Hi, I've got the next project for you. We make spare parts for circuit board drilling machines and sell them through dealers, who keep asking for a replacement tool-change gripper. That's the air-driven unit that carries carbide drills between the cassette and the transfer station. Plan on 1,000 a year at a works cost below €180. It has to bolt on without adjustment. A board shop must also be able to change worn fingers with ordinary keys, with the unit still on the machine and no air seal disturbed.

The machine fixes a lot. The unit hangs fingers down from two M4 screws 54 mm apart. Two 3 mm dowels, 36 mm apart, sit 3.5 mm nearer the drill. The drill's axis is 17 mm from the screw line and parallel to the travel. Raised, the fingertips end 112.5 mm from the mounting face; they go down 25 mm at 200 mm/s. Seen along the travel there's room for 70 x 45 mm, and the axis will carry 500 g. Air is 0.6 MPa, 0.7 at most, with valves, throttles and check valves on the machine. Four M5 hose connections go on one side. The other side takes a position flag on two M3 screws 12 mm apart, and a 4 mm drop-in magnetic switch that reports "open". Shanks are 3.175 mm and tools weigh up to 20 g. Each finger moves 2 mm and presses with 20 N. A drill that sticks in its pocket with 10 N must still come out. Free play at the drill: 0.3 mm either way at most. Expect glass and copper dust everywhere.

We have CNC mills and lathes, grinding, honing and an assembly bench. Our usual subcontractors do laser cutting, castings, mouldings, springs, wire erosion, heat treatment and plating, and we buy seals and standard parts from stock.

## Design

**What the drill asks for**

A 20 g tool weighs 0.2 N, so payload sizes nothing. A stuck drill does. The lift must supply 10 N plus up to 5 N for the unit's own weight, and the fingers must not slip at 10 N. The other hard demands are 20 N at each fingertip, 0.3 mm of play far out from the mounting face, and a fixed length. Everything is sized for 0.6 MPa and checked at 0.7.

**Two cylinders inside a fixed length**

The unit needs one cylinder to lift and one to grip. End to end, the chain would be flange and gap 16 mm, lift 66.5, grip 46.5, head 20 and fingers 30. That is 179 mm against the 112.5 allowed. I therefore lay the cylinders one above the other, 20 mm apart, in a single travelling block. The head sits on the front of the upper part.

The flange, lift rod, lift piston and two guide rods stand still, and the block slides along them. The price is that all four hoses travel 25 mm and need a slack loop.

The block is about 50 cm³ of metal. That is 137 g in aluminium 6061-T6 or about 400 g in steel, and steel would take the unit past 500 g. A die casting would save chips, but its tool is hard to recover at 1,000 a year and every bore would still need machining. So the body is milled, its cylinder bores are honed, and it is hard anodised.

**Lifting straight**

A 10 mm lift bore with a 6 mm rod would give 0.6 x 50 = 30 N, enough for the force. However, the outward stop is a 12 mm buffer inside the cylinder. A 16 mm bore leaves 2 mm around it for the air. It gives 0.6 x 173 = 104 N up and 121 N down. At 200 mm/s the air moves at 201 x 200 / 3.14, about 13 m/s, in the 2 mm passages. Two more buffers on the guide rods stop the return.

Play is settled by how far apart the guide bushes are. Each 6 mm rod runs in two, whose outer ends span about 39 mm. With 0.04 mm of play, the worst I allow, the drill moves 0.02 x 75 / 19.7 = 0.08 mm either way. A single 10 mm bush at the rear would allow about 0.38 mm. The rods reach through both bushes at both ends of the stroke, so the figure holds throughout.

Ball bushes for 6 mm shafts are 12 mm across. With 1.5 mm walls they push the body to about 47.5 mm, and the M4 counterbores leave only 46.8 mm between them. Sintered bronze fits in 44 mm and costs much less. The bushes are sized in line after pressing. The guide rods are hard chromed against the dust and have wipers, and their blind bores breathe through felt.

**Closing both fingers together**

Two opposed 9 mm cylinders in the head would give 38 N each, but nothing would tie the jaws together and the drill would sit off centre. One piston with two bell cranks does tie them. The rod pulls both inner arms back, and the outer arms push two sliders inward. Both arms are 9.7 mm long, so each jaw travels as far as the piston, less about 0.1 mm of play at the lever's ends. A 2 mm stroke would leave only 1.9 mm, so the piston moves 2.1 mm before it stops on the grip gland.

A 14 mm bore gives 0.6 x 126 = 75 N, or 38 N per jaw. I allow 4 N per jaw for seal drag. The fingertip is 33 mm ahead of the lever's push and the slider is 21 mm long, so at a friction of 0.15 cocking adds 2 x 33 / 21 x 0.15 = 0.47 of the pad force. That leaves (38 - 4) / 1.47 = 23 N. A 12 mm bore would leave about 15 N, so it loses.

At 0.7 MPa each finger carries 44 N. Its weakest section is 3 x 3.5 mm, 13.75 mm from the load: 44 x 13.75 / 6.1 = 99 MPa, low for hardened 420 stainless. If one jaw jams while opening, its lever takes the piston's whole 108 N, or about 300 MPa at the root of its slimmer arm.

**Keeping the long fingers from rocking**

The slider is only about 10 mm deep behind a fingertip 33 mm away. With 0.1 mm of play in an ordinary milled slot, the tip would rock 0.1 / 9.35 x 33 = 0.35 mm, which is too much by itself. The slot is held to 10 ±0.015 mm and the slider ground to 9.97 mm, so the tip rocks 0.16 mm at the slot's widest.

The head is brass, so the case-hardened sliders run greased in it without liners. A dowelled brass front plate closes the slot.

**Holding a smooth carbide shank**

Flat pads would not centre the drill, so each pad has a 90 degree vee. With 20 N on each pad, the four flanks carry 14.1 N each. Diamond grit in nickel, at a friction of 0.3, holds 4 x 14.1 x 0.3 = 17 N. Bare steel at 0.15 holds only 8 N, hence the plating.

Open, the plated pads are about 4.7 mm apart. On a shank they stop 0.5 mm each before the sliders meet, so the piston's force goes into the drill.

**Making a thousand a year**

Flange, body, flat caps, head, plate and sliders are milled; rods, pistons, glands and plug are turned. The grip cap is turned and then milled. Fingers are laser cut from sheet, then milled, hardened and ground. Levers are milled from 450 HB plate, which needs no hardening afterwards. One finger and one lever serve both sides, turned over; only the sliders are handed.

Seals, wipers, buffers, bushes, dowels and screws are bought. The machine supplies valves, hoses and switches. The flag reports the lift, so the lift piston needs no magnet. The grip piston carries a magnet for the "open" switch.

**Assembly, and the dealer's finger change**

Bushes go in and are sized first. The lift piston, its gland and the rear caps follow from behind. The guide rods go in from the front, and the flange is screwed on while a driver and a key hold the rods and piston through the open front. Plug and front cap then close it.

Head, levers, grip gland and piston go in as one cartridge, held by two sunk screws. Last come the jaws and front plate. The plate's four screws therefore free the fingers while the sunk screws keep the cylinder closed. The finger screws can't be reached with the plate on, so the plate must always come off.

**Check against the brief**

- Volume, 1,000 a year: suited, by processes without dedicated moulds or dies; machining hours are still to be worked out.
- Works cost under €180: not costed; hours and bought parts must be priced before release. Plain bushes, shared fingers and levers, and standard seals serve it.
- Mass under 500 g: met by estimate. The drawn pieces add up to about 450 g, so the 390 g stated in the program must be corrected. To be weighed.
- Room 70 x 45 mm: met by the unit, 63 x 40 mm. The hose fittings, not in the model, must fit the 13 mm left beside a centred body.
- Mounting, drill axis and 112.5 mm reach: met in the nominal sizes. Two dowels take the place of adjustment; how truly the drill then lies needs a tolerance sum, then a test.
- Travel 25 mm: met. 200 mm/s: to be tested with the machine's throttles.
- Finger travel 2 mm each: not shown. The piston moves 2.1 mm and play at the lever's ends takes about 0.1 mm, so each finger moves 2.1 - 0.1 = 2 mm at best. Pin play and tolerances come off that, so the stroke must be lengthened by their sum. The pads open well past a 3.175 mm shank.
- 20 N per finger: about 23 N calculated, with friction at the levers' pins and ends still to be taken off. The margin is thin and rests on friction; to be tested.
- Stuck drill, 10 N: the lift gives 104 N against 15 N. The grip meets it with sound grit at 17 N and misses it at 8 N once worn bare, so fingers are a wear part. Friction to be tested, and a wear limit for changing them set from it.
- Shank 3.175 mm and payload 20 g: met; even 8 N of grip holds 0.2 N.
- Play 0.3 mm: 0.08 + 0.16 = 0.24 mm with the slider at 9.97 mm. The 0.3 mm is kept only if the slider is ground at most 0.017 mm smaller, a limit still to be set.
- 0.7 MPa: met. The thinnest cylinder wall, 0.8 mm beside the switch slot, sees 0.7 x 7.5 / 0.8 = 7 MPa, and 6061-T6 yields at about 275. The jammed lever's 300 MPa compares with about 1,100.
- Hoses on one side, flag and switch on the other: met. The magnet moves only 2.1 mm, so whether the switch tells "open" from "shut" reliably is to be tested.
- Finger change on the machine: met with one 2.5 mm hexagon key, the air off and both cylinders vented, since the machine's check valves hold their pressure.
- Dust: wipers and felt guard the lift and guide rods, but the slider slot is open at its ends and the grip rod behind it has no wiper. Covers or wipers must be added there, then tested in dust.

design.py (build123d, millimetres) builds the pieces and their assembly, and ends with product, the parts list, where each made piece names the folder of its shop programs. Its other words: bodies: what moves as one, the first standing still; joins: how the copies of a body hold; joints: a tree, each at 0 in the pose drawn; flexible: thin and springy; stops: copies that meet at the end of a range; loops: pins that close a linkage; cables: drawn only; order: each copy with the way it comes from, and how far; show: about six seconds of the product at work; stands: false if it is held, hung or bolted down; mounted: what a wall, door or bench holds; along: threaded on before the wire is fixed; part_of: the larger machine; yearly: how many are made in a year; spec: the ratings, loads, sizes and flows of such a product; drives: what moves each axis; tools: tool points with their payload; tolerances: datums, sizes and fits that matter, by piece. Part 1 of 2:

FILE: design.py
"""Pneumatic tool-change gripper for a PCB drilling machine: a guided lift cylinder that carries a parallel gripper."""

from math import asin, cos, degrees, pi, radians, sin, tan

from build123d import *


# x runs from the fingertips to the flange, and is 0 at the body's front face. Axial pieces are drawn along their own z.

# ---- Fits, edges and threads
RUN = 0.04  # play of running and pilot fits, off the shaft
PRESS = 0.03  # interference of the bushes, s7 in H7
BUSH_OVER = 0.016  # the middle of a bush's F7 bore as sold; it closes in the press, and is then sized to H7
PIN_OVER = 0.005  # the middle of a dowel's m6
EDGE = 0.25  # broken edges
LEAD = 0.3  # lead-in of seats, spigots and shaft ends
DEBURR = 0.1  # mouths of threads and of holes near an edge
SEAL_LEAD_ANGLE = 60  # included angle of a mouth or rod end that a seal passes
RAMP_L = LEAD / tan(radians(SEAL_LEAD_ANGLE / 2))
DRILL_POINT = 140
REAM_STOCK, PAST_REAMER = 0.2, 1  # the drill of a blind dowel hole is that much smaller, and goes that much deeper
PITCH = {2.5: 0.45, 3: 0.5, 4: 0.7, 5: 0.8}
CLEARANCE = {2.5: 2.7, 3: 3.2}  # ISO 273, fine

# ---- Body: the lift cylinder in the wide part, the grip cylinder in the narrow part
BODY_L, BODY_W, DECK_H = 66.5, 44, 20
NARROW_W, NARROW_H = 24, 20
CORNER = 0.4
KEEL_BEVEL = 2  # the two lower edges
LIFT_Z, GRIP_Z = DECK_H / 2, DECK_H + NARROW_H / 2
PORT = 5  # M5 x 0.8 air port with a flat sealing face
PORT_THREAD, PORT_DEPTH, PASSAGE_D, PASSAGE_END = 5, 6.3, 2, 3
LIFT_PORTS, LIFT_PORT_Z = (4, 60), 16
GRIP_PORTS, GRIP_PORT_Z = (32, 58), 27.5
PAST_PORT = 3  # a port that a piston passes opens into a wider bore, so that the seal clears its edge
SWITCH_D, SWITCH_MOUTH, SWITCH_L = 4.2, 3, 30  # C-slot in the far side for a 4 mm drop-in magnetic switch
SWITCH_Y, SWITCH_Z = NARROW_W / 2 - 1.9, GRIP_Z + 2.6
FLAG_SCREW, FLAG_THREAD, FLAG_XS, FLAG_Z = 3, 5, (42, 54), 15  # far side, for the flag of the machine's two lift switches

# ---- Caps
FRONT_T, CAP_T = 3, 3.5
CAP_SCREW, CAP_SCREW_L, CAP_HEAD_D, CAP_SINK_D, CAP_THREAD = 2.5, 8, 5.6, 5.7, 6  # ISO 10642
LIFT_CAP_SCREWS = [(side * y, z) for side in (-1, 1) for y, z in ((9.5, 3.5), (11, 12.5))]
GRIP_CAP_SCREWS = [(y * 8.5, z * 6.5) for y in (-1, 1) for z in (-1, 1)]
ROD_HOLE_D, VENT_D = 7, 1.5
FILTER_D, FILTER_T = 8, 1.5  # the guide bores breathe through felt
SPIGOT_L = 7

# ---- Flange: two ISO 4762 M4 screws hold it to the drilling machine
FLANGE_W, FLANGE_H, FLANGE_T = 63, 22, 10
FLANGE_CLIP_TOP, FLANGE_CLIP_LOW = 5.5, 10
MOUNT_PITCH, MOUNT_Z, MOUNT_HOLE_D, MOUNT_BORE_D = 54, 13, 4.5, 7.2
MOUNT_BORE_DEPTH = 4.5
MOUNT_DOWEL_D, MOUNT_DOWEL_DEPTH, MOUNT_DOWEL_PITCH, MOUNT_DOWEL_Z = 3, 5, 36, 16.5  # H7, for the machine's ISO 8734 dowels
ROD_SEAT_D, ROD_SEAT_DEPTH = 6.03, 2.5  # with room for chrome and anodise
ROD_SCREW, ROD_SCREW_L, ROD_SCREW_BORE_D, ROD_SCREW_BORE_DEPTH, ROD_THREAD = 3, 10, 6.5, 4, 7.5
BUFFER_D, BUFFER_T = 12, 2.5
BUFFER_BORE = 5.8  # grips its rod
FLANGE_X = BODY_L + CAP_T + BUFFER_T
ROD_END_X = FLANGE_X + ROD_SEAT_DEPTH

# ---- Seals: sliding O-rings are squeezed by 13 %, static ones by 20 %
MOVING_CORD, MOVING_GROOVE_DEPTH, MOVING_GROOVE_W = 1.5, 1.3, 2
STATIC_CORD, STATIC_GROOVE_DEPTH, STATIC_GROOVE_W = 1, 0.8, 1.3
WIPER_D, WIPER_T = 9, 2.5

# ---- Rods and pistons
ROD = 6
ROD_D = ROD - RUN
STUD, STUD_L, STUD_THREAD, RELIEF_D, RELIEF_W = 4, 7, 8.5, 3, 1.5  # M4 end that screws into the piston
ROD_PILOT_L = 4  # the ground rod centres its piston
FLATS, FLATS_L = 5, 3.2  # for a 5 mm spanner; they lie next to the lift piston, where no seal passes
DRIVER_SLOT_W, DRIVER_SLOT_DEPTH = 1, 0.9  # in the free ends of grip rod and guide rods, for a 1 x 5.5 screwdriver
KEY, KEY_DEPTH, KEY_DRILL_D, KEY_DRILLED = 4, 3.5, 4.1, 4.5  # socket for a hexagon key in each piston's crown
PISTON_PLAY, PISTON_LAND = 0.3, 2  # only the wear ring and the seal touch the bore
WEAR_RING_W, WEAR_RING_DEPTH, WEAR_RING_PLAY, RING_SPLIT = 3, 1.5, 0.06, 0.5
MAGNET_W, MAGNET_DEPTH, MAGNET_PLAY = 3, 2, 0.5
MAGNET_AT = PISTON_LAND + MAGNET_W / 2  # from the crown
SEAL_FROM_HUB = PISTON_LAND + MOVING_GROOVE_W / 2
WEAR_RING_FROM_HUB = 2 * PISTON_LAND + MOVING_GROOVE_W + WEAR_RING_W / 2

# ---- Lift cylinder
LIFT_BORE, LIFT_STROKE = 16, 25
LIFT_SEAT_D, PLUG_D, PLUG_L = 18, 17.85, 3.5
LIFT_ENTRY_D, LIFT_ENTRY_L = 16.8, BODY_L - LIFT_PORTS[1] + PAST_PORT  # the piston goes in here, from the rear
LIFT_GLAND_SEAT_L, LIFT_GLAND_L, LIFT_GLAND_NOSE_D, LIFT_ROD_SEAL_AT = 5, 11.5, 11, 4.5
LIFT_PISTON_X, LIFT_SKIRT_L, LIFT_HUB_D = 5.5, 11, LIFT_GLAND_NOSE_D  # the inner buffer lies between two like faces
LIFT_HUB_X = BODY_L - LIFT_GLAND_L - LIFT_STROKE - BUFFER_T
LIFT_PISTON_L, LIFT_ROD_L = LIFT_HUB_X - LIFT_PISTON_X, ROD_END_X - LIFT_HUB_X + ROD_PILOT_L
GUIDE_PITCH, GUIDE_Z = 32, 7
GUIDES = [(side * GUIDE_PITCH / 2, GUIDE_Z) for side in (-1, 1)]
OUTER_BUSH_D, OUTER_BUSH_L, INNER_BUSH_D, INNER_BUSH_L, INNER_BUSH_X = 9, 10, 8, 8, 26.5
GUIDE_RELIEF_D, GUIDE_WAY_D = 8.3, 7.2
GUIDE_ROD_L = ROD_END_X - INNER_BUSH_X + LIFT_STROKE + DRIVER_SLOT_DEPTH
CHROME_T = 0.01  # on the guide rods; it leaves 0.02 of play in the sized bushes

# ---- Head and front plate
HEAD_L, HEAD_BEVEL = 20, 2.3
HEAD_GAP = 0.1  # over the deck, so that the gland's nose centres the head
SLOT = 10
SLOT_TOLERANCE = 0.015  # plus or minus, on its width and depth
PIVOT_X, PIVOT_PITCH, PIN_D = 15, 24, 2
PIN_L, PIN_REAMED, PIN_DRILL_D = 18, 18.5, 1.8  # each pin is shut in between its shoulder and the deck
PIN_SLIP_D = 2.03  # in the levers and the front plate
LEVER_ROOM_W, LEVER_ROOM_L, LEVER_ROOM_X = 3.2, 38, 18.15  # its floor seats a lever's hub until the pin is in
HEAD_SCREW, HEAD_SCREW_Y, HEAD_SCREW_Z = 3, 9, 7.25
HEAD_SCREW_L, HEAD_THREAD = 30, 7.8
HEAD_SCREWS = [(side * HEAD_SCREW_Y, HEAD_SCREW_Z) for side in (-1, 1)]
# Two sunk screws keep head and gland in place while the front plate is off
SUNK_SCREW_L, SUNK_SCREW_X, SUNK_BORE_D = 12, 13.2, 5.8
SUNK_SCREWS = [(side * HEAD_SCREW_Y, -6.2) for side in (-1, 1)]
PLATE_SCREW_L, PLATE_THREAD, PLATE_SCREW_Y, PLATE_DOWEL_Y = 8, 6, 3.5, 16
PLATE_SCREWS = [(side * PLATE_SCREW_Y, -HEAD_SCREW_Z) for side in (-1, 1)]
PLATE_DOWELS = [(side * PLATE_DOWEL_Y, HEAD_SCREW_Z) for side in (-1, 1)]
PLATE_DOWEL_L, PLATE_DOWEL_DEPTH, PLATE_REAMED = 8, 6, 2.3  # each dowel is shut in between two shoulders
WINDOW_H, PLATE_RELIEF = 5.6, 1.4
WINDOW_L, WINDOW_R = 39.4, 1.6
RELIEF_LEAD = 0.55  # clears the unground root of the sliders' tongues

# ---- Grip cylinder
GRIP_BORE, GRIP_STROKE = 14, 2.1  # at 0.6 MPa, 20 N on each pad after the drag of seals and sliders; 0.1 of the stroke is lost to play at the levers' ends
GRIP_SEAT_D = 15  # both ports open into these seats
GRIP_GLAND_SEAT_L, GRIP_CAP_SEAT_L = GRIP_PORTS[0] + PAST_PORT - HEAD_L, BODY_L - GRIP_PORTS[1] + PAST_PORT
COLLAR_SEAT_D, COLLAR_D, COLLAR_L, GRIP_GLAND_L, PILOT_D, PILOT_L = 17, 16.8, 1.5, 10.4, 9, 1.5
GRIP_GLAND_SEAL_AT, GRIP_ROD_SEAL_AT = 4.5, 7.5
GRIP_HUB_D, GRIP_SKIRT_L, GRIP_PISTON_L = 10, 16, 22
GRIP_HUB_X = HEAD_L + GRIP_GLAND_L + GRIP_STROKE
GRIP_PISTON_X = GRIP_HUB_X + GRIP_PISTON_L

# ---- Bell cranks: equal arms, so each jaw travels as far as the piston
ARM, ARM_OFFSET, ARM_W = 9.7, 2, 2.2
LEVER_T, LEVER_HUB_D, LEVER_FILLET = 3, 6, 1.6
ARM_ROOT_W, ARM_TAPER = 4, 5  # of the arm toward the rod
KNUCKLE_D, KNUCKLE_PLAY, KNUCKLE_TIP = 3.5, 0.1, 0.5
SWING = degrees(asin(GRIP_STROKE / 2 / ARM))
ROD_KNUCKLE = (PIVOT_X + ARM * sin(radians(SWING)), PIVOT_PITCH / 2 - ARM * cos(radians(SWING)))
JAW_KNUCKLE = (PIVOT_X - ARM * cos(radians(SWING)) - ARM_OFFSET * sin(radians(SWING)),
               PIVOT_PITCH / 2 - ARM * sin(radians(SWING)) + ARM_OFFSET * cos(radians(SWING)))
SOCKET_W = KNUCKLE_D + KNUCKLE_PLAY
ROD_NECK_D, ROD_HEAD_L = 3, 1.8
GRIP_ROD_L = GRIP_HUB_X + ROD_PILOT_L - ROD_KNUCKLE[0] + SOCKET_W / 2 + ROD_HEAD_L

# ---- Sliders and fingers; y is measured from the middle, with the jaws shut
SLIDER_OUT = 21.2  # the sliders meet in the middle
SLIDER_PLAY, SLIDER_END_PLAY = 0.03, 0.05  # between the slot's walls, and between its floor and the front plate
TONGUE_X, TONGUE_OUT, TONGUE_H = -5.5, 16.2, 5
TONGUE_R, ROOT_R = 2.1, 0.5  # inside corners of the hardened slider
SOCKET_X, SOCKET_ROOF, SOCKET_LEAD = 5, 2.1, 0.8  # the round end, the roof and the mouth of the lever's socket
FINGER_T, TIP_X, TIP_IN, TIP_OUT, LEAN = 3, -30, 0.4, 4.8, 7.5
PAD_L, PAD_STEP, PAD_STEP_ANGLE = 3.5, 1.5, 55
KNEE_X, FLARE, ROOT_IN, ROOT_OUT = -14.5, 26.5, 4.4, 10
KNEE_R, PAD_R, TIP_R = 4, 1.6, 0.5
GRIT_L, GRIT_T = 9, 0.04  # the tips and their vees are plated with diamond grit in nickel
TANG_W, TANG_X, TANG_END, TANG_BEVEL, TANG_R = 7, -5.8, 8.5, 0.6, 1  # ground to fit the slider's channel
CHANNEL_R, TANG_CLIP = 1.6, 1.8  # the tang butts against the channel's end, and clears its corners
FINGER_SCREW, FINGER_SCREW_L, FINGER_SCREW_X, FINGER_HOLE_D = 3, 6, 3.5, 3.4
TANG_IN, TANG_Y, CHANNEL_W = ROOT_OUT - TANG_W, ROOT_OUT - TANG_W / 2, TANG_W + RUN
TANG_FULL_X = TONGUE_X + ROOT_IN - TANG_IN
SHANK_D = 3.175  # the vees take the standard 1/8 inch shank of a PCB drill
VEE_ANGLE, VEE_W, VEE_R = 90, 2.8, 0.8  # steep enough to centre a shank on dry grit
VEE_DEPTH = VEE_W / 2 / tan(radians(VEE_ANGLE / 2))
ON_SHANK = (SHANK_D / 2 + GRIT_T) / sin(radians(VEE_ANGLE / 2)) - VEE_DEPTH - TIP_IN  # each jaw's travel from shut to the shank

BELOW = (Align.CENTER, Align.CENTER, Align.MAX)
ABOVE = (Align.CENTER, Align.CENTER, Align.MIN)


# ---- Features that several pieces share

def facing_back(z):
    return Plane.XY.offset(z)


def facing_front(z):
    """A face that looks toward the fingers, with y still upward."""
    return Plane((0, 0, z), x_dir=(-1, 0, 0), z_dir=(0, 0, -1))


def drilled_depth(size, thread):
    return thread + 1.5 * PITCH[size] + DEBURR


def drill_point(d, depth):
    with Locations((0, 0, -depth)):
        Cone(0, d / 2, d / 2 / tan(radians(DRILL_POINT / 2)), align=BELOW, mode=Mode.SUBTRACT)


def seat(d, depth, lead=LEAD, angle=90):
    """A flat-bottomed hole with a lead-in."""
    Cylinder(d / 2, depth, align=BELOW, mode=Mode.SUBTRACT)
    Cone(d / 2, d / 2 + lead, lead / tan(radians(angle / 2)), align=BELOW, mode=Mode.SUBTRACT)


def tapped_hole(size, thread):
    core, depth = size - PITCH[size], drilled_depth(size, thread)
    seat(size, thread, DEBURR)
    Cylinder(core / 2, depth, align=BELOW, mode=Mode.SUBTRACT)
    drill_point(core, depth)


def dowel_hole(d, depth):
    seat(d, depth)
    Cylinder((d - REAM_STOCK) / 2, depth + PAST_REAMER, align=BELOW, mode=Mode.SUBTRACT)
    drill_point(d - REAM_STOCK, depth + PAST_REAMER)


def hex_socket(across_flats, top, depth):
    with BuildSketch(Plane.XY.offset(top)) as socket:
        RegularPolygon(across_flats / 2, 6, major_radius=False)
    extrude(socket.sketch, -depth, mode=Mode.SUBTRACT)


def air_port():
    seat(PORT, PORT_THREAD, DEBURR)
    Cylinder((PORT - PITCH[PORT]) / 2, PORT_DEPTH, align=BELOW, mode=Mode.SUBTRACT)


def groove(z, width, inner_d, outer_d):
    with BuildSketch(Plane.XZ) as section:
        with Locations(((inner_d + outer_d) / 4, z)):
            Rectangle((outer_d - inner_d) / 2, width)
    revolve(section.sketch, Axis.Z, mode=Mode.SUBTRACT)


def static_groove(z, bore):
    groove(z, STATIC_GROOVE_W, bore - 2 * STATIC_GROOVE_DEPTH, bore)


def rod_seal_groove(z):
    groove(z, MOVING_GROOVE_W, ROD - 1, ROD_D + 2 * MOVING_GROOVE_DEPTH)


def turned(*steps):
    """Half section of a stepped piece from (diameter, from z, to z); every outside corner has a lead-in."""
    corners = [(0, steps[0][1])] + [(d / 2, z) for d, *ends in steps for z in ends] + [(0, steps[-1][2])]
    sizes = [0, *(step[0] for step in steps), 0]
    outside = [(d / 2, z) for i, (d, *ends) in enumerate(steps) for z, next_to in zip(ends, sizes[i:i + 3:2]) if d > next_to]
    with BuildSketch() as section:
        Polygon(*corners, align=None)
        chamfer([v for v in section.vertices() if any((Vector(v) - Vector(c)).length < 1e-6 for c in outside)], LEAD)
    return Plane.XZ * section.sketch


def clipped(width, low, high, clip_low, clip_high):
    """A rectangle from low to high whose lower and upper corners are clipped."""
    with BuildSketch() as section:
        with Locations((0, (low + high) / 2)):
            Rectangle(width, high - low)
        if clip_low:
            chamfer(section.vertices().group_by(Axis.Y)[0], clip_low)
        chamfer(section.vertices().group_by(Axis.Y)[-1], clip_high)
    return section.sketch


def wide_section():
    return clipped(BODY_W, 0, DECK_H, KEEL_BEVEL, CORNER)


def narrow_section():
    return clipped(NARROW_W, -NARROW_H / 2 + HEAD_GAP, NARROW_H / 2, 0, CORNER)


def head_section():
    return clipped(BODY_W, -NARROW_H / 2 + HEAD_GAP, NARROW_H / 2, 0, HEAD_BEVEL)


def flange_section():
    return clipped(FLANGE_W, 0, FLANGE_H, FLANGE_CLIP_LOW, FLANGE_CLIP_TOP)


def end_edges(part):
    levels = part.edges().group_by(Axis.Z)
    return levels[0] + levels[-1]


# ---- Milled pieces

def make_flange():
    rods = [*GUIDES, (0, LIFT_Z)]
    with BuildPart() as flange:
        extrude(flange_section(), FLANGE_T)
        chamfer(end_edges(flange), EDGE)
        with Locations(facing_back(FLANGE_T)):
            with Locations(*rods):
                seat(ROD_SCREW_BORE_D, ROD_SCREW_BORE_DEPTH)
                Hole(CLEARANCE[ROD_SCREW] / 2)
            with Locations((0, MOUNT_DOWEL_Z)), GridLocations(MOUNT_DOWEL_PITCH, 0, 2, 1):
                dowel_hole(MOUNT_DOWEL_D, MOUNT_DOWEL_DEPTH)
        with Locations(facing_front(0)):
            with Locations(*rods):
                seat(ROD_SEAT_D, ROD_SEAT_DEPTH)
            with Locations((0, MOUNT_Z)), GridLocations(MOUNT_PITCH, 0, 2, 1):
                seat(MOUNT_BORE_D, MOUNT_BORE_DEPTH, DEBURR)
                Hole(MOUNT_HOLE_D / 2)
    return flange.part


def make_body():
    # Both cylinder bores are honed to Ra 0.4 and hard anodised
    with BuildPart() as body:
        extrude(wide_section(), BODY_L)
        with Locations((0, GRIP_Z, HEAD_L)):
            Box(NARROW_W, NARROW_H, BODY_L - HEAD_L, align=ABOVE)
        chamfer(body.edges().group_by(Axis.Y)[-1], CORNER)
        with Locations(facing_back(BODY_L)):
            with Locations((0, LIFT_Z)):
                seat(LIFT_SEAT_D, LIFT_GLAND_SEAT_L, angle=SEAL_LEAD_ANGLE)
                Hole(LIFT_ENTRY_D / 2, LIFT_ENTRY_L)
                with Locations((0, 0, -LIFT_ENTRY_L)):
                    seat(LIFT_BORE, BODY_L, angle=SEAL_LEAD_ANGLE)
            with Locations((0, GRIP_Z)):
                seat(GRIP_SEAT_D, GRIP_CAP_SEAT_L, angle=SEAL_LEAD_ANGLE)
                with Locations(*GRIP_CAP_SCREWS):
                    tapped_hole(CAP_SCREW, CAP_THREAD)
            with Locations(*GUIDES):
                seat(OUTER_BUSH_D, OUTER_BUSH_L)
                Hole(GUIDE_RELIEF_D / 2, BODY_L - INNER_BUSH_X - INNER_BUSH_L)
                Hole(INNER_BUSH_D / 2, BODY_L - INNER_BUSH_X)
                Hole(GUIDE_WAY_D / 2)
            with Locations(*LIFT_CAP_SCREWS):
                tapped_hole(CAP_SCREW, CAP_THREAD)
            with Locations((SWITCH_Y, SWITCH_Z)):
                Hole(SWITCH_D / 2, SWITCH_L)
        with BuildSketch(Plane.YZ.offset(SWITCH_Y)):
            SlotCenterPoint((SWITCH_Z, BODY_L), (SWITCH_Z, BODY_L - SWITCH_L), SWITCH_MOUTH)
        extrude(amount=SWITCH_D, mode=Mode.SUBTRACT)
        with Locations(*[Plane((BODY_W / 2, FLAG_Z, x), z_dir=(1, 0, 0)) for x in FLAG_XS]):
            tapped_hole(FLAG_SCREW, FLAG_THREAD)
        with Locations(facing_front(0)):
            with Locations((0, LIFT_Z)):
                seat(LIFT_SEAT_D, PLUG_L, angle=SEAL_LEAD_ANGLE)
            with Locations(*LIFT_CAP_SCREWS):
                tapped_hole(CAP_SCREW, CAP_THREAD)
        with Locations(facing_front(HEAD_L)), Locations((0, GRIP_Z)):
            seat(COLLAR_SEAT_D, COLLAR_L)
            with Locations((0, 0, -COLLAR_L)):
                seat(GRIP_SEAT_D, GRIP_GLAND_SEAT_L - COLLAR_L, angle=SEAL_LEAD_ANGLE)
            with Locations((0, 0, -GRIP_GLAND_SEAT_L)):
                seat(GRIP_BORE, BODY_L, angle=SEAL_LEAD_ANGLE)
            with Locations(*HEAD_SCREWS, *SUNK_SCREWS):
                tapped_hole(HEAD_SCREW, HEAD_THREAD)
        with Locations(*[Plane((-NARROW_W / 2, GRIP_PORT_Z, x), z_dir=(-1, 0, 0)) for x in GRIP_PORTS]):
            air_port()
        # The lift's passages cross above the near guide rod
        with Locations(*[Plane((-BODY_W / 2, LIFT_PORT_Z, x), z_dir=(-1, 0, 0)) for x in LIFT_PORTS]):
            air_port()
            Hole(PASSAGE_D / 2, BODY_W / 2 - PASSAGE_END)
    return body.part


def make_front_cap():
    with BuildPart() as cap:
        extrude(wide_section(), FRONT_T)
        chamfer(end_edges(cap), EDGE)
        with Locations(facing_front(0)):
            with Locations(*LIFT_CAP_SCREWS):
                CounterSinkHole(CLEARANCE[CAP_SCREW] / 2, CAP_SINK_D / 2, counter_sink_angle=90)
        with Locations(facing_back(FRONT_T)), Locations(*GUIDES):
            seat(FILTER_D, FILTER_T)
            Hole(VENT_D / 2)
    return cap.part


def make_rear_cap():
    with BuildPart() as cap:
        extrude(wide_section(), CAP_T)
        chamfer(end_edges(cap), EDGE)
        with Locations(facing_back(CAP_T)):
            with Locations(*LIFT_CAP_SCREWS):
                CounterSinkHole(CLEARANCE[CAP_SCREW] / 2, CAP_SINK_D / 2, counter_sink_angle=90)
            with Locations(*GUIDES, (0, LIFT_Z)):
                seat(ROD_HOLE_D, CAP_T)
        with Locations(facing_front(0)), Locations(*GUIDES):
            seat(WIPER_D, WIPER_T)
    return cap.part


def make_grip_cap():
    with BuildPart() as cap:
        extrude(narrow_section(), CAP_T)
        chamfer(end_edges(cap), EDGE)
        with Locations(facing_back(CAP_T)), Locations(*GRIP_CAP_SCREWS):
            CounterSinkHole(CLEARANCE[CAP_SCREW] / 2, CAP_SINK_D / 2, counter_sink_angle=90)
        Cylinder((GRIP_SEAT_D - RUN) / 2, SPIGOT_L, align=BELOW)
        chamfer(cap.edges().group_by(Axis.Z)[0], LEAD)
        static_groove(-SPIGOT_L / 2, GRIP_SEAT_D)
    return cap.part


def lever_room():
    with BuildSketch() as room:
        SlotOverall(LEVER_ROOM_L, LEVER_ROOM_W)
    return room.sketch


def window():
    with BuildSketch() as opening:
        RectangleRounded(WINDOW_L, WINDOW_H, WINDOW_R)
    return opening.sketch


def make_head():
    with BuildPart() as head:
        extrude(head_section(), HEAD_L)
        chamfer(end_edges(head), EDGE)
        with BuildSketch(Plane.YZ):
            Rectangle(SLOT, SLOT, align=(Align.CENTER, Align.MIN))
            Trapezoid(SLOT + 2 * EDGE, EDGE, 45, align=(Align.CENTER, Align.MIN))
        extrude(amount=BODY_W, both=True, mode=Mode.SUBTRACT)
        extrude(lever_room(), LEVER_ROOM_X, mode=Mode.SUBTRACT)
        floor = head.faces().filter_by(Plane.XY).filter_by_position(Axis.Z, SLOT, SLOT)[0]
        chamfer(floor.inner_wires()[0].edges(), LEAD)
        with Locations(facing_back(HEAD_L)):
            seat(PILOT_D, HEAD_L - SLOT)
            with Locations(*HEAD_SCREWS, *SUNK_SCREWS):
                Hole(CLEARANCE[HEAD_SCREW] / 2)
        with Locations(facing_front(0)):
            # These counterbores break into the slot's lower wall, below the fingers' open channels
            with Locations(*SUNK_SCREWS):
                Hole(SUNK_BORE_D / 2, SUNK_SCREW_X)
            with Locations(*PLATE_SCREWS):
                tapped_hole(HEAD_SCREW, PLATE_THREAD)
            with Locations(*PLATE_DOWELS):
                dowel_hole(PIN_D, PLATE_DOWEL_DEPTH)
        # The pins go in from below; a punch drives them out through the holes in the top face
        for y, side, d, depth in ((NARROW_H / 2, 1, PIN_DRILL_D, NARROW_H), (HEAD_GAP - NARROW_H / 2, -1, PIN_D, PIN_REAMED)):
            with Locations(Plane((0, y, PIVOT_X), x_dir=(1, 0, 0), z_dir=(0, side, 0))), GridLocations(PIVOT_PITCH, 0, 2, 1):
                seat(d, depth, DEBURR)
    return head.part


def make_front_plate():
    with BuildPart() as plate:
        extrude(head_section(), FRONT_T)
        chamfer(end_edges(plate), EDGE)
        with Locations(facing_back(FRONT_T)):
            with Locations(*HEAD_SCREWS, *PLATE_SCREWS):
                Hole(CLEARANCE[HEAD_SCREW] / 2)
            with Locations(*PLATE_DOWELS):
                seat(PIN_SLIP_D, PLATE_REAMED)
                Hole(PIN_DRILL_D / 2)
        with BuildSketch(Plane.YZ):
            with Locations((0, FRONT_T)):
                Rectangle(WINDOW_H, 2 * PLATE_RELIEF)
                Trapezoid(WINDOW_H + 2 * RELIEF_LEAD, RELIEF_LEAD, 45, rotation=180, align=(Align.CENTER, Align.MIN))
        extrude(amount=BODY_W, both=True, mode=Mode.SUBTRACT)
        extrude(window(), FRONT_T, mode=Mode.SUBTRACT)
    return plate.part


def slider_plan(stock=0):
    """The block and its tongue from above; stock is left on the two guide faces."""
    front, rear = SLIDER_END_PLAY / 2 - stock, SLOT - SLIDER_END_PLAY / 2 + stock
    with BuildSketch() as plan:
        Polygon((TONGUE_X, 0), (rear, 0), (rear, SLIDER_OUT), (front, SLIDER_OUT),
                (front, TONGUE_OUT), (TONGUE_X, TONGUE_OUT), align=None)
        fillet(plan.vertices().sort_by_distance((front, TONGUE_OUT, 0))[0], TONGUE_R)
    return plan.sketch


def tang_channel(length=2 * SLOT, stock=0):
    """From its closed end forward; stock is left on the flanks."""
    with BuildSketch() as channel:
        with Locations((TANG_END - length / 2, TANG_Y)):
            RectangleRounded(length, CHANNEL_W - 2 * stock, CHANNEL_R)
    return channel.sketch


def lever_socket():
    with BuildSketch() as socket:
        SlotCenterPoint((SLOT, JAW_KNUCKLE[1]), (SOCKET_X, JAW_KNUCKLE[1]), SOCKET_W)
    return socket.sketch


def socket_mouth():
    """A square on its corner, which flares the socket at the slider's rear face."""
    with BuildSketch() as mouth:
        with Locations((SLOT + SOCKET_W / 2, JAW_KNUCKLE[1])):
            RegularPolygon(SOCKET_W + SOCKET_LEAD, 4)
        fillet(mouth.vertices(), SOCKET_W / 2 - DEBURR)
    return mouth.sketch


def open_below(outline, roof):
    """The room of a pocket from the slider's underside, rounded at its roof."""
    with BuildPart() as room:
        extrude(Pos(0, 0, roof) * outline, -SLOT)
        fillet(room.edges().group_by(Axis.Z)[-1], ROOT_R)
    return room.part


def make_far_slider():
    with BuildPart() as slider:
        with BuildSketch(Plane.XZ) as profile:
            with Locations((SLOT / 2, 0)):
                Rectangle(SLOT - SLIDER_END_PLAY, SLOT - SLIDER_PLAY)
            chamfer(profile.vertices(), LEAD)
            with Locations((TONGUE_X, 0)):
                Rectangle(SLOT, TONGUE_H, align=(Align.MIN, Align.CENTER))
            fillet(profile.vertices().filter_by(lambda v: v.X > 0 and abs(v.Y) < TONGUE_H / 2 + LEAD), ROOT_R)
        extrude(amount=-SLIDER_OUT)
        extrude(slider_plan(), SLOT, both=True, mode=Mode.INTERSECT)
        # The tang's channel and the knuckle's socket are open below
        add(open_below(tang_channel(), FINGER_T / 2), mode=Mode.SUBTRACT)
        add(open_below(lever_socket(), SOCKET_ROOF), mode=Mode.SUBTRACT)
        add(open_below(socket_mouth(), SOCKET_ROOF), mode=Mode.SUBTRACT)
        # The thread is plugged in the furnace, so that it takes no case
        with Locations((FINGER_SCREW_X, TANG_Y)):
            Hole(FINGER_SCREW / 2)
    return slider.part


def make_near_slider():
    with BuildPart() as slider:
        mirror(make_far_slider(), about=Plane.XZ)
    return slider.part


def finger_outline():
    lean = tan(radians(LEAN))
    heel = (TIP_X + PAD_L + PAD_STEP / tan(radians(PAD_STEP_ANGLE)), TIP_IN + PAD_STEP)
    knee = (KNEE_X, TIP_OUT + (KNEE_X - TIP_X) * lean)
    root_in = (heel[0] + (ROOT_IN - heel[1]) / lean, ROOT_IN)
    root_out = (KNEE_X + (ROOT_OUT - knee[1]) / tan(radians(FLARE)), ROOT_OUT)
    with BuildSketch() as outline:
        Polygon((TIP_X, TIP_OUT), (TIP_X, TIP_IN), (TIP_X + PAD_L, TIP_IN), heel, root_in, (TONGUE_X, ROOT_IN),
                (TANG_FULL_X, TANG_IN), (TANG_END, TANG_IN), (TANG_END, ROOT_OUT), root_out, knee, align=None)
        chamfer(outline.vertices().group_by(Axis.X)[-1], TANG_CLIP)
        for corner, radius in ((heel, PAD_R), (knee, KNEE_R), (root_in, KNEE_R), (root_out, KNEE_R),
                               ((TONGUE_X, ROOT_IN), TANG_R), ((TIP_X, TIP_OUT), EDGE), ((TIP_X, TIP_IN), TIP_R)):
            fillet(outline.vertices().sort_by_distance((*corner, 0))[0], radius)
    return outline.sketch


def tang_section(stock=0):
    with BuildSketch() as section:
        with Locations((TANG_Y, 0)):
            Rectangle(TANG_W + 2 * stock, FINGER_T)
        chamfer(section.vertices(), TANG_BEVEL + stock)
    return section.sketch


def make_finger():
    with BuildPart() as finger:
        extrude(finger_outline(), FINGER_T / 2, both=True)
        chamfer(finger.edges().filter_by(Axis.Y).group_by(Axis.X)[-1], TANG_BEVEL)
        with Locations((FINGER_SCREW_X, TANG_Y)):
            Hole(FINGER_HOLE_D / 2)
        with BuildSketch(Plane.YZ.offset(TANG_X)):
            Rectangle(3 * ROOT_OUT, 2 * FINGER_T)
            add(tang_section(), mode=Mode.SUBTRACT)
        extrude(amount=SLOT - TANG_X, mode=Mode.SUBTRACT)
        with BuildSketch(Plane.YZ.offset(TIP_X)) as vee:
            Polygon((TIP_IN, VEE_W / 2), (TIP_IN, -VEE_W / 2), (TIP_IN + VEE_DEPTH, 0), align=None)
            fillet(vee.vertices().sort_by(Axis.X)[-1], VEE_R)
        extrude(amount=PAD_L + PAD_STEP, mode=Mode.SUBTRACT)
    return finger.part


def lever_outline():
    """At mid stroke: one arm points to the rod (-y), the other to the slider (-x)."""
    hub = LEVER_HUB_D / 2
    with BuildSketch() as outline:
        Circle(hub)
        with Locations((-ARM / 2, hub - ARM_W / 2)):
            Rectangle(ARM, ARM_W)
        with Locations((0, -ARM / 2)):
            Trapezoid(ARM_ROOT_W, ARM, 90 - ARM_TAPER, rotation=180)
        with Locations((-ARM, ARM_OFFSET), (0, -ARM)):
            Circle(KNUCKLE_D / 2)
        fillet([v for v in outline.vertices() if v.Y < hub - DEBURR or v.X < -hub], LEVER_FILLET)
        with Locations((0, -ARM - KNUCKLE_TIP)):
            Rectangle(KNUCKLE_D, KNUCKLE_D, align=(Align.CENTER, Align.MAX), mode=Mode.SUBTRACT)
    return outline.sketch


def make_lever():
    with BuildPart() as lever:
        extrude(lever_outline(), LEVER_T / 2, both=True)
        with Locations(facing_back(LEVER_T / 2), facing_front(-LEVER_T / 2)):
            seat(PIN_SLIP_D, LEVER_T)
    return lever.part


# ---- Turned pieces

def plain_rod(length):
    """A ground rod from z = 0, with a ramp for seals and wipers at each end."""
    radius = ROD_D / 2
    with BuildSketch(Plane.XZ) as section:
        Polygon((0, 0), (radius - LEAD, 0), (radius, RAMP_L), (radius, length - RAMP_L), (radius - LEAD, length), (0, length), align=None)
    revolve(section.sketch, Axis.Z)


def rod_with_stud(length):
    """A rod from its shoulder at z = 0, with the stud below it."""
    plain_rod(length)
    revolve(turned((STUD, -STUD_L, 0)), Axis.Z)
    groove(-RELIEF_W / 2, RELIEF_W, RELIEF_D, STUD)


def driver_slot():
    Box(2 * ROD, DRIVER_SLOT_W, DRIVER_SLOT_DEPTH, align=BELOW, mode=Mode.SUBTRACT)


def make_lift_rod():
    with BuildPart() as rod:
        rod_with_stud(LIFT_ROD_L)
        with Locations(facing_back(LIFT_ROD_L)):
            tapped_hole(ROD_SCREW, ROD_THREAD)
        with Locations((0, 0, ROD_PILOT_L)), GridLocations(0, FLATS + ROD, 1, 2):
            Box(ROD, ROD, FLATS_L, align=ABOVE, mode=Mode.SUBTRACT)
    return rod.part


def make_grip_rod():
    neck = GRIP_ROD_L - ROD_HEAD_L - SOCKET_W / 2
    with BuildPart() as rod:
        rod_with_stud(GRIP_ROD_L)
        groove(neck, SOCKET_W, ROD_NECK_D, ROD)
        flanks = rod.edges().filter_by(GeomType.CIRCLE).filter_by_position(Axis.Z, neck - SOCKET_W / 2 - DEBURR, neck + SOCKET_W / 2 + DEBURR)
        chamfer(flanks.group_by(SortBy.RADIUS)[-1], LEAD)
        with Locations(facing_back(GRIP_ROD_L)):
            driver_slot()
    return rod.part


def make_guide_rod():
    with BuildPart() as rod:
        plain_rod(GUIDE_ROD_L)
        with Locations(facing_front(0)):
            driver_slot()
        with Locations(facing_back(GUIDE_ROD_L)):
            tapped_hole(ROD_SCREW, ROD_THREAD)
    return rod.part


def piston_with_hub(bore, hub_d, skirt_l, length):
    """From its crown at z = 0."""
    revolve(turned((bore - PISTON_PLAY, 0, skirt_l), (hub_d, skirt_l, length)), Axis.Z)
    groove(skirt_l - WEAR_RING_FROM_HUB, WEAR_RING_W, bore - 2 * WEAR_RING_DEPTH, bore)
    groove(skirt_l - SEAL_FROM_HUB, MOVING_GROOVE_W, bore - 2 * MOVING_GROOVE_DEPTH, bore)
    with Locations(facing_front(0)):
        seat(KEY_DRILL_D, KEY_DRILLED)
        drill_point(KEY_DRILL_D, KEY_DRILLED)
    hex_socket(KEY, KEY_DEPTH, KEY_DEPTH)
    with Locations(facing_back(length)):
        seat(ROD, ROD_PILOT_L)
    with Locations(facing_back(length - ROD_PILOT_L)):
        tapped_hole(STUD, STUD_THREAD)


def make_lift_piston():
    with BuildPart() as piston:
        piston_with_hub(LIFT_BORE, LIFT_HUB_D, LIFT_SKIRT_L, LIFT_PISTON_L)
    return piston.part


def make_grip_piston():
    with BuildPart() as piston:
        piston_with_hub(GRIP_BORE, GRIP_HUB_D, GRIP_SKIRT_L, GRIP_PISTON_L)
        groove(MAGNET_AT, MAGNET_W, GRIP_BORE - 2 * MAGNET_DEPTH, GRIP_BORE)
    return piston.part


def make_lift_gland():
    with BuildPart() as gland:
        revolve(turned((LIFT_SEAT_D - RUN, 0, LIFT_GLAND_SEAT_L), (LIFT_GLAND_NOSE_D, LIFT_GLAND_SEAT_L, LIFT_GLAND_L)), Axis.Z)
        static_groove(LIFT_GLAND_SEAT_L / 2, LIFT_SEAT_D)
        with Locations(facing_back(LIFT_GLAND_L)):
            seat(ROD, LIFT_GLAND_L)
        with Locations(facing_front(0)):
            seat(WIPER_D, WIPER_T)
        rod_seal_groove(LIFT_ROD_SEAL_AT)
    return gland.part


def make_grip_gland():
    with BuildPart() as gland:
        revolve(turned((PILOT_D - RUN, -PILOT_L, 0), (COLLAR_D, 0, COLLAR_L), (GRIP_SEAT_D - RUN, COLLAR_L, GRIP_GLAND_L)), Axis.Z)
        static_groove(GRIP_GLAND_SEAL_AT, GRIP_SEAT_D)
        with Locations(facing_back(GRIP_GLAND_L)):
            seat(ROD, GRIP_GLAND_L + PILOT_L)
        with Locations(facing_front(-PILOT_L)):
            seat(ROD, PILOT_L)
        rod_seal_groove(GRIP_ROD_SEAL_AT)
    return gland.part


def make_lift_plug():
    with BuildPart() as plug:
        revolve(turned((PLUG_D, 0, PLUG_L)), Axis.Z)
        static_groove(PLUG_L / 2, LIFT_SEAT_D)
    return plug.part


# ---- Bought pieces

def make_cap_screw(size, length):
    head_d, key = 5.5, 2.5  # ISO 4762 M3
    with BuildPart() as screw:
        Cylinder(head_d / 2, size, align=ABOVE)
        fillet(screw.edges().sort_by(Axis.Z)[-1], size / 8)
        Cylinder(size / 2, length, align=BELOW)
        chamfer(screw.edges().sort_by(Axis.Z)[0], size * 0.12)
        hex_socket(key, size, size * 0.55)
    return screw.part


def make_countersunk_screw():
    with BuildPart() as screw:
        Cone(CAP_SCREW / 2, CAP_HEAD_D / 2, (CAP_HEAD_D - CAP_SCREW) / 2, align=BELOW)
        Cylinder(CAP_SCREW / 2, CAP_SCREW_L, align=BELOW)
        chamfer(screw.edges().sort_by(Axis.Z)[0], CAP_SCREW / 10)
        hex_socket(1.5, 0, 1.1)
    return screw.part


def make_dowel(length):
    with BuildPart() as pin:
        Cylinder((PIN_D + PIN_OVER) / 2, length, align=ABOVE)
        chamfer(pin.edges().filter_by(GeomType.CIRCLE), PIN_D / 10)
    return pin.part


def make_ring(inner_d, outer_d, length, lead=0):
    with BuildPart() as ring:
        Cylinder(outer_d / 2, length, align=ABOVE)
        Hole(inner_d / 2)
        if lead:
            chamfer(ring.edges().filter_by(GeomType.CIRCLE), lead)
    return ring.part


def make_o_ring(inner_d, cord):
    with BuildPart() as ring:
        Torus((inner_d + cord) / 2, cord / 2)
    return ring.part


def make_split_ring(bore, depth, play, width):
    """A wear ring or magnet in its piston's groove, with its middle at z = 0."""
    with BuildPart() as ring:
        Cylinder((bore - play) / 2, width)
        Hole(bore / 2 - depth)
        Box(bore, RING_SPLIT, width, align=(Align.MIN, Align.CENTER, Align.CENTER), mode=Mode.SUBTRACT)
    return ring.part


def make_wear_ring(bore):
    return make_split_ring(bore, WEAR_RING_DEPTH, WEAR_RING_PLAY, WEAR_RING_W)


def make_vent_filter():
    with BuildPart() as disc:
        Cylinder(FILTER_D / 2, FILTER_T, align=ABOVE)
    return disc.part


def backward(x, y=0, z=0):
    """Places an axial piece with its z toward the flange."""
    return Location(Plane((x, y, z), x_dir=(0, 1, 0), z_dir=(1, 0, 0)))


def forward(x, y=0, z=0):
    """Places an axial piece with its z toward the fingers."""
    return Location(Plane((x, y, z), x_dir=(0, -1, 0), z_dir=(-1, 0, 0)))

if __name__ == "__main__":
    finger, lever, guide_rod, pivot_pin = make_finger(), make_lever(), make_guide_rod(), make_dowel(PIN_L)
    head_screw, finger_screw = make_cap_screw(HEAD_SCREW, HEAD_SCREW_L), make_cap_screw(FINGER_SCREW, FINGER_SCREW_L)
    rod_screw, cap_screw = make_cap_screw(ROD_SCREW, ROD_SCREW_L), make_countersunk_screw()
    sunk_screw, plate_screw = make_cap_screw(HEAD_SCREW, SUNK_SCREW_L), make_cap_screw(HEAD_SCREW, PLATE_SCREW_L)
    plate_dowel, wiper, vent_filter = make_dowel(PLATE_DOWEL_L), make_ring(ROD_D, WIPER_D, WIPER_T), make_vent_filter()
    outer_bush = make_ring(ROD + BUSH_OVER, OUTER_BUSH_D + PRESS, OUTER_BUSH_L, LEAD)
    inner_bush = make_ring(ROD + BUSH_OVER, INNER_BUSH_D + PRESS, INNER_BUSH_L, LEAD)
    buffer, rod_seal = make_ring(BUFFER_BORE, BUFFER_D, BUFFER_T), make_o_ring(ROD, MOVING_CORD)
    lift_end_seal = make_o_ring(LIFT_SEAT_D - 2 * STATIC_CORD, STATIC_CORD)
    grip_end_seal = make_o_ring(GRIP_SEAT_D - 2 * STATIC_CORD, STATIC_CORD)
    sunk = (CAP_SINK_D - CAP_HEAD_D) / 2
    over = Rot(180, 0, 0)
    assembly = Compound(children=[
        backward(FLANGE_X) * make_flange(),  # Flange-1
        *[backward(ROD_END_X - GUIDE_ROD_L, y, z) * guide_rod for y, z in GUIDES],  # Guide rod
        backward(LIFT_HUB_X - ROD_PILOT_L, 0, LIFT_Z) * make_lift_rod(),  # Lift rod-1
        backward(LIFT_PISTON_X, 0, LIFT_Z) * make_lift_piston(),  # Lift piston-1
        backward(LIFT_PISTON_X + LIFT_SKIRT_L - SEAL_FROM_HUB, 0, LIFT_Z) * make_o_ring(LIFT_BORE - 2 * MOVING_CORD, MOVING_CORD),  # Lift piston seal-1
        backward(LIFT_PISTON_X + LIFT_SKIRT_L - WEAR_RING_FROM_HUB, 0, LIFT_Z) * make_wear_ring(LIFT_BORE),  # Lift wear ring-1
        *[backward(BODY_L + CAP_T, y, z) * buffer for y, z in GUIDES],  # Buffer
        backward(LIFT_HUB_X, 0, LIFT_Z) * buffer,  # Buffer-3
        *[backward(FLANGE_X + FLANGE_T - ROD_SCREW_BORE_DEPTH, y, z) * rod_screw for y, z in [*GUIDES, (0, LIFT_Z)]],  # Rod screw
        backward(0) * make_body(),  # Body-1
        *[backward(INNER_BUSH_X, y, z) * inner_bush for y, z in GUIDES],  # Inner bush
        *[backward(BODY_L - OUTER_BUSH_L, y, z) * outer_bush for y, z in GUIDES],  # Outer bush
        forward(BODY_L, 0, LIFT_Z) * make_lift_gland(),  # Lift gland-1
        forward(BODY_L, 0, LIFT_Z) * wiper,  # Wiper-1
        *[backward(BODY_L, y, z) * wiper for y, z in GUIDES],  # Wiper
        forward(BODY_L - LIFT_ROD_SEAL_AT, 0, LIFT_Z) * rod_seal,  # Rod seal-1
        forward(BODY_L - LIFT_GLAND_SEAT_L / 2, 0, LIFT_Z) * lift_end_seal,  # Lift end seal-1
        backward(0, 0, LIFT_Z) * make_lift_plug(),  # Lift plug-1
        backward(PLUG_L / 2, 0, LIFT_Z) * lift_end_seal,  # Lift end seal-2
        backward(BODY_L) * make_rear_cap(),  # Rear cap-1
        backward(-FRONT_T) * make_front_cap(),  # Front cap-1
        *[forward(0, y, z) * vent_filter for y, z in GUIDES],  # Vent filter
        backward(BODY_L, 0, GRIP_Z) * make_grip_cap(),  # Grip cap-1
        *[backward(BODY_L + CAP_T - sunk, y, z) * cap_screw for y, z in LIFT_CAP_SCREWS],  # Cap screw
        *[forward(sunk - FRONT_T, y, z) * cap_screw for y, z in LIFT_CAP_SCREWS],  # Cap screw
        *[backward(BODY_L + CAP_T - sunk, y, GRIP_Z + z) * cap_screw for y, z in GRIP_CAP_SCREWS],  # Cap screw
        backward(HEAD_L, 0, GRIP_Z) * make_grip_gland(),  # Grip gland-1
        backward(HEAD_L + GRIP_ROD_SEAL_AT, 0, GRIP_Z) * rod_seal,  # Rod seal-2
        backward(HEAD_L + GRIP_GLAND_SEAL_AT, 0, GRIP_Z) * grip_end_seal,  # Grip end seal-1
        backward(BODY_L - SPIGOT_L / 2, 0, GRIP_Z) * grip_end_seal,  # Grip end seal-2
        forward(GRIP_PISTON_X, 0, GRIP_Z) * make_grip_piston(),  # Grip piston-1
        forward(GRIP_PISTON_X - GRIP_SKIRT_L + SEAL_FROM_HUB, 0, GRIP_Z) * make_o_ring(GRIP_BORE - 2 * MOVING_CORD, MOVING_CORD),  # Grip piston seal-1
        forward(GRIP_PISTON_X - GRIP_SKIRT_L + WEAR_RING_FROM_HUB, 0, GRIP_Z) * make_wear_ring(GRIP_BORE),  # Grip wear ring-1
        forward(GRIP_PISTON_X - MAGNET_AT, 0, GRIP_Z) * make_split_ring(GRIP_BORE, MAGNET_DEPTH, MAGNET_PLAY, MAGNET_W),  # Grip magnet-1
        forward(GRIP_HUB_X + ROD_PILOT_L, 0, GRIP_Z) * make_grip_rod(),  # Grip rod-1
        backward(0, 0, GRIP_Z) * make_head(),  # Head-1
        backward(-FRONT_T, 0, GRIP_Z) * make_front_plate(),  # Front plate-1
        *[forward(-FRONT_T, y, GRIP_Z + z) * head_screw for y, z in HEAD_SCREWS],  # Head screw
        *[forward(SUNK_SCREW_X, y, GRIP_Z + z) * sunk_screw for y, z in SUNK_SCREWS],  # Sunk screw
        *[forward(-FRONT_T, y, GRIP_Z + z) * plate_screw for y, z in PLATE_SCREWS],  # Plate screw
        *[forward(PLATE_DOWEL_DEPTH, y, GRIP_Z + z) * plate_dowel for y, z in PLATE_DOWELS],  # Plate dowel
        *[Pos(PIVOT_X, side * PIVOT_PITCH / 2, DECK_H + HEAD_GAP + PIN_REAMED - PIN_L) * pivot_pin for side in (1, -1)],  # Pivot pin
        Pos(PIVOT_X, PIVOT_PITCH / 2, GRIP_Z) * Rot(0, 0, SWING) * lever,  # Lever-1
        Pos(PIVOT_X, -PIVOT_PITCH / 2, GRIP_Z) * over * Rot(0, 0, SWING) * lever,  # Lever-2
        Pos(0, 0, GRIP_Z) * make_far_slider(),  # Far slider-1
        Pos(0, 0, GRIP_Z) * make_near_slider(),  # Near slider-1
        Pos(0, 0, GRIP_Z) * finger,  # Finger-1
        Pos(0, 0, GRIP_Z) * over * finger,  # Finger-2
        *[Pos(FINGER_SCREW_X, side * TANG_Y, GRIP_Z - FINGER_T / 2) * over * finger_screw for side in (1, -1)],  # Finger screw
    ])


def copies(name, *numbers):
    return [f"{name}-{n}" for n in numbers]


def made(folder, material, finish, **more):
    return {"folder": folder, "material": material, "finish": finish, **more}


def stud_thread(male, top, length):
    return [{"male": male, "d": STUD, "pitch": PITCH[STUD], "from": [0, 0, top], "to": [0, 0, top - length]}]


def step(names, way, travel):
    return {"put": [names] if isinstance(names, str) else names, "from": way, "travel": travel}


def sprung_in(name):
    # A split ring is opened; an O-ring is stretched over its piece, or folded into its bore
    return {"put": [name], "in_place": "opened"}


def annulus(outer_d, inner_d=0):
    return pi / 4 * (outer_d ** 2 - inner_d ** 2)


ALUMINIUM, BRASS, SILVER = "aluminium 6061-T6", "brass C360", "anodised aluminium"
FRONT, BACK, UP, DOWN = [-1, 0, 0], [1, 0, 0], [0, 0, 1], [0, 0, -1]
PRESSURE, MOST_PRESSURE = 0.6, 0.7  # MPa
SIDES = (("far", 1), ("near", -1))
TOOL_POINT = [TIP_X + PAD_L / 2, 0, GRIP_Z]

product = {
    "name": "Tool-change gripper for a PCB drilling machine",
    "yearly": 1000,
    "part_of": "PCB drilling machine",
    "stands": False,
    "mounted": ["Flange-1"],
    "pieces": {
        "Flange": made("flange", ALUMINIUM, SILVER),
        "Body": made("body", ALUMINIUM, SILVER),
        "Front cap": made("front_cap", ALUMINIUM, SILVER),
        "Rear cap": made("rear_cap", ALUMINIUM, SILVER),
        "Grip cap": made("grip_cap", ALUMINIUM, SILVER),
        "Head": made("head", BRASS, "brass"),
        "Front plate": made("front_plate", BRASS, "brass"),
        "Far slider": made("far_slider", "case-hardening steel 16MnCr5", "blackened steel"),
        "Near slider": made("near_slider", "case-hardening steel 16MnCr5", "blackened steel"),
        "Finger": made("finger", "stainless steel 420", "stainless steel"),
        "Lever": made("lever", "wear steel 450 HB", "blackened steel"),
        "Guide rod": made("guide_rod", "hardened shaft steel", "chrome"),
        "Lift rod": made("lift_rod", "stainless steel 303", "stainless steel", threads=stud_thread(True, -RELIEF_W, STUD_L - RELIEF_W)),
        "Grip rod": made("grip_rod", "stainless steel 420", "stainless steel", threads=stud_thread(True, -RELIEF_W, STUD_L - RELIEF_W)),
        "Lift piston": made("lift_piston", ALUMINIUM, SILVER, threads=stud_thread(False, LIFT_PISTON_L - ROD_PILOT_L, STUD_THREAD)),
        "Grip piston": made("grip_piston", ALUMINIUM, SILVER, threads=stud_thread(False, GRIP_PISTON_L - ROD_PILOT_L, STUD_THREAD)),
        "Lift gland": made("lift_gland", BRASS, "brass"),
        "Grip gland": made("grip_gland", BRASS, "brass"),
        "Lift plug": made("lift_plug", ALUMINIUM, "aluminium"),
        "Head screw": {"bought": "ISO4762 M3x30", "finish": "blackened steel"},
        "Sunk screw": {"bought": "ISO4762 M3x12", "finish": "blackened steel"},
        "Plate screw": {"bought": "ISO4762 M3x8", "finish": "blackened steel"},
        "Finger screw": {"bought": "ISO4762 M3x6", "finish": "blackened steel"},
        "Rod screw": {"bought": "ISO4762 M3x10", "finish": "blackened steel"},
        "Cap screw": {"bought": "ISO10642 M2.5x8", "finish": "blackened steel"},
        "Pivot pin": {"bought": "hardened dowel pin ISO 8734 2 m6 x 18", "material": "bearing steel 100Cr6", "finish": "blackened steel", "grams": 0.44},
        "Plate dowel": {"bought": "hardened dowel pin ISO 8734 2 m6 x 8", "material": "bearing steel 100Cr6", "finish": "steel", "grams": 0.2},
        "Lift piston seal": {"bought": "ORING 13x1.5", "material": "rubber NBR"},
        "Grip piston seal": {"bought": "ORING 11x1.5", "material": "rubber NBR"},
        "Rod seal": {"bought": "ORING 6x1.5", "material": "rubber NBR"},
        "Lift end seal": {"bought": "ORING 16x1", "material": "rubber NBR"},
        "Grip end seal": {"bought": "ORING 13x1", "material": "rubber NBR"},
        "Outer bush": {"bought": "sintered bronze bush 6 x 9 x 10, F7/s7", "material": "sintered bronze", "finish": "bronze", "grams": 2.3},
        "Inner bush": {"bought": "sintered bronze bush 6 x 8 x 8, F7/s7", "material": "sintered bronze", "finish": "bronze", "grams": 1.1},
        "Wiper": {"bought": "polyurethane rod wiper 6 x 9 x 2.5", "material": "TPU", "finish": "green plastic", "grams": 0.1},
        "Buffer": {"bought": "polyurethane buffer washer 5.8 x 12 x 2.5", "material": "TPU", "finish": "#7a1420 plastic", "grams": 0.25},
        "Vent filter": {"bought": "felt filter disc 8 x 1.5", "material": "felt", "finish": "felt", "grams": 0.03},
        "Lift wear ring": {"bought": "split PTFE piston wear ring 13 x 16 x 3", "material": "PTFE", "finish": "white plastic", "flexible": True, "grams": 0.43},
        "Grip wear ring": {"bought": "split PTFE piston wear ring 11 x 14 x 3", "material": "PTFE", "finish": "white plastic", "flexible": True, "grams": 0.37},
        "Grip magnet": {"bought": "split rubber-bonded ferrite piston magnet 10 x 13.5 x 3", "material": "rubber NBR", "finish": "#3a3230 plastic", "grams": 0.7},
    },
    # The slot's floor is gauged from the front face, and its lower wall from the upper one.
    "tolerances": {
        "Head": {"general": "ISO 2768-mK",
                 "datums": [[0, HEAD_SCREW_Z, 0], [PIVOT_PITCH / 2, SLOT / 2, SLOT / 2], [PILOT_D / 2, 0, HEAD_L - PILOT_L / 2]],
                 "features": [{"at": [PLATE_DOWEL_Y, SLOT / 3, SLOT], "place": SLOT_TOLERANCE},
                              {"at": [PLATE_DOWEL_Y, -SLOT / 2, SLOT / 2], "place": SLOT_TOLERANCE}]},
    },
    "bodies": {
        "base": ["Flange-1", *copies("Guide rod", 1, 2), "Lift rod-1", "Lift piston-1", "Lift piston seal-1", "Lift wear ring-1",
                 *copies("Buffer", 1, 2, 3), *copies("Rod screw", 1, 2, 3)],
        "carriage": ["Body-1", *copies("Inner bush", 1, 2), *copies("Outer bush", 1, 2), "Lift gland-1", "Lift plug-1",
                     *copies("Wiper", 1, 2, 3), *copies("Vent filter", 1, 2),
                     *copies("Rod seal", 1, 2), *copies("Lift end seal", 1, 2), *copies("Grip end seal", 1, 2),
                     "Rear cap-1", "Front cap-1", "Grip cap-1", *copies("Cap screw", *range(1, 13)), "Grip gland-1",
                     "Head-1", "Front plate-1", *copies("Head screw", 1, 2), *copies("Sunk screw", 1, 2), *copies("Plate screw", 1, 2),
                     *copies("Plate dowel", 1, 2), *copies("Pivot pin", 1, 2)],
        "grip piston": ["Grip piston-1", "Grip piston seal-1", "Grip wear ring-1", "Grip magnet-1", "Grip rod-1"],
        "far lever": ["Lever-1"],
        "near lever": ["Lever-2"],
        "far jaw": ["Far slider-1", "Finger-1", "Finger screw-1"],
        "near jaw": ["Near slider-1", "Finger-2", "Finger screw-2"],
    },
    "joins": [
        *[[bush, "Body-1", "press"] for bush in copies("Inner bush", 1, 2) + copies("Outer bush", 1, 2)],
        # The pins are only a light drive fit; shoulders and the deck keep them in
        *[[pin, "Head-1", "press"] for pin in copies("Pivot pin", 1, 2) + copies("Plate dowel", 1, 2)],
        *[[f"Buffer-{n}", rod, "press"] for n, rod in enumerate(("Guide rod-1", "Guide rod-2", "Lift rod-1"), 1)],
        # The studs are screwed in with strong threadlocker, and all screws with a medium one
        ["Lift rod-1", "Lift piston-1", "glue"],
        ["Grip rod-1", "Grip piston-1", "glue"],
    ],
    "joints": [
        {"name": "lift", "type": "slide", "on": "base", "moves": "carriage", "at": [BODY_L, 0, LIFT_Z], "axis": FRONT, "range": [0, LIFT_STROKE]},
        {"name": "grip", "type": "slide", "on": "carriage", "moves": "grip piston", "at": [GRIP_HUB_X, 0, GRIP_Z], "axis": FRONT, "range": [0, GRIP_STROKE]},
        *[{"name": f"{name} lever", "type": "hinge", "on": "carriage", "moves": f"{name} lever", "at": [PIVOT_X, side * PIVOT_PITCH / 2, GRIP_Z],
           "axis": [0, 0, -side], "range": [0, 2 * SWING]} for name, side in SIDES],
        *[{"name": f"{name} jaw", "type": "slide", "on": "carriage", "moves": f"{name} jaw", "at": [SLOT / 2, side * JAW_KNUCKLE[1], GRIP_Z],
           "axis": [0, side, 0], "range": [0, GRIP_STROKE]} for name, side in SIDES],
    ],
    "loops": [
        *[{"between": ["grip piston", f"{name} lever"], "type": "slot", "at": [ROD_KNUCKLE[0], side * ROD_KNUCKLE[1], GRIP_Z],
           "axis": UP, "along": [0, 1, 0]} for name, side in SIDES],
        *[{"between": [f"{name} jaw", f"{name} lever"], "type": "slot", "at": [JAW_KNUCKLE[0], side * JAW_KNUCKLE[1], GRIP_Z],
           "axis": UP, "along": BACK} for name, side in SIDES],
    ],
    "stops": [
        *[{"joint": "lift", "at": 0, "between": ["Rear cap-1", buffer]} for buffer in copies("Buffer", 1, 2)],
        {"joint": "lift", "at": LIFT_STROKE, "between": ["Lift gland-1", "Buffer-3"]},
        {"joint": "grip", "at": 0, "between": ["Far slider-1", "Near slider-1"]},
        {"joint": "grip", "at": GRIP_STROKE, "between": ["Grip piston-1", "Grip gland-1"]},
    ],
    # Both figures are for the rod side, which raises the carriage and shuts the jaws; peak is at the highest supply pressure.
    "drives": [
        {"joint": "lift", "by": ["Lift piston-1", "Body-1"], "rated": round(PRESSURE * annulus(LIFT_BORE, ROD)),
         "peak": round(MOST_PRESSURE * annulus(LIFT_BORE, ROD)), "speed": 200},
        {"joint": "grip", "by": ["Body-1", "Grip piston-1"], "rated": round(PRESSURE * annulus(GRIP_BORE, ROD)),
         "peak": round(MOST_PRESSURE * annulus(GRIP_BORE, ROD)), "speed": 30},
    ],
    "tools": [{"on": "Finger-1", "at": TOOL_POINT, "payload_kg": 0.02}],
    # Supply: air at 0.6 MPa from the drilling machine's two 5/2 valves, which rest in "raised" and "shut".
    # Hoses, throttles, the check valves that hold both cylinders if the air fails, switches, guard and stop circuit are the machine's.
    # Wide part: the front port lowers, the rear port raises. Narrow part: the front port shuts, the rear port opens. Nothing is electric.
    # The machine reads "raised" and "lowered" with two slotted light switches and a flag on the body's far side,
    # "open" with a magnetic switch in the C-slot, and "tool held" with its light barrier.
    "cables": [],
    # Bores, rods, seals, levers and sliders get lithium grease as they go in, so the air needs no oil.
    "order": [
        {"put": ["Body-1"]},
        # The bushes are pressed in on a 6 m5 mandrel; one long burnishing mandrel then sizes the bores of each pair in line, to 6 H7.
        step(copies("Inner bush", 1, 2), BACK, 45),
        step(copies("Outer bush", 1, 2), BACK, 15),
        {"group": "lift piston", "steps": [
            {"put": ["Lift piston-1"]}, sprung_in("Lift wear ring-1"), sprung_in("Lift piston seal-1"),
            step("Lift rod-1", BACK, 16), step("Buffer-3", BACK, 55)]},
        step("@lift piston", BACK, 70),
        {"group": "lift gland", "steps": [
            {"put": ["Lift gland-1"]}, sprung_in("Rod seal-1"), sprung_in("Lift end seal-1"), step("Wiper-1", BACK, 8)]},
        step("@lift gland", BACK, 25),
        {"group": "rear cap", "steps": [{"put": ["Rear cap-1"]}, step(copies("Wiper", 2, 3), FRONT, 8)]},
        step("@rear cap", BACK, 15),
        step(copies("Cap screw", 1, 2, 3, 4), BACK, 15),
        {"group": "grip cap", "steps": [{"put": ["Grip cap-1"]}, sprung_in("Grip end seal-2")]},
        step("@grip cap", BACK, 20),
        step(copies("Cap screw", 9, 10, 11, 12), BACK, 15),
        # The guide rods go in plain end first, so that their slots pass neither bush nor wiper.
        step(copies("Guide rod", 1, 2), FRONT, 80),
        step(copies("Buffer", 1, 2), BACK, 10),
        step("Flange-1", BACK, 10),
        # From the front, which is still open, a screwdriver holds each guide rod and a hexagon key the lift piston.
        step(copies("Rod screw", 1, 2, 3), BACK, 20),
        {"group": "lift plug", "steps": [{"put": ["Lift plug-1"]}, sprung_in("Lift end seal-2")]},
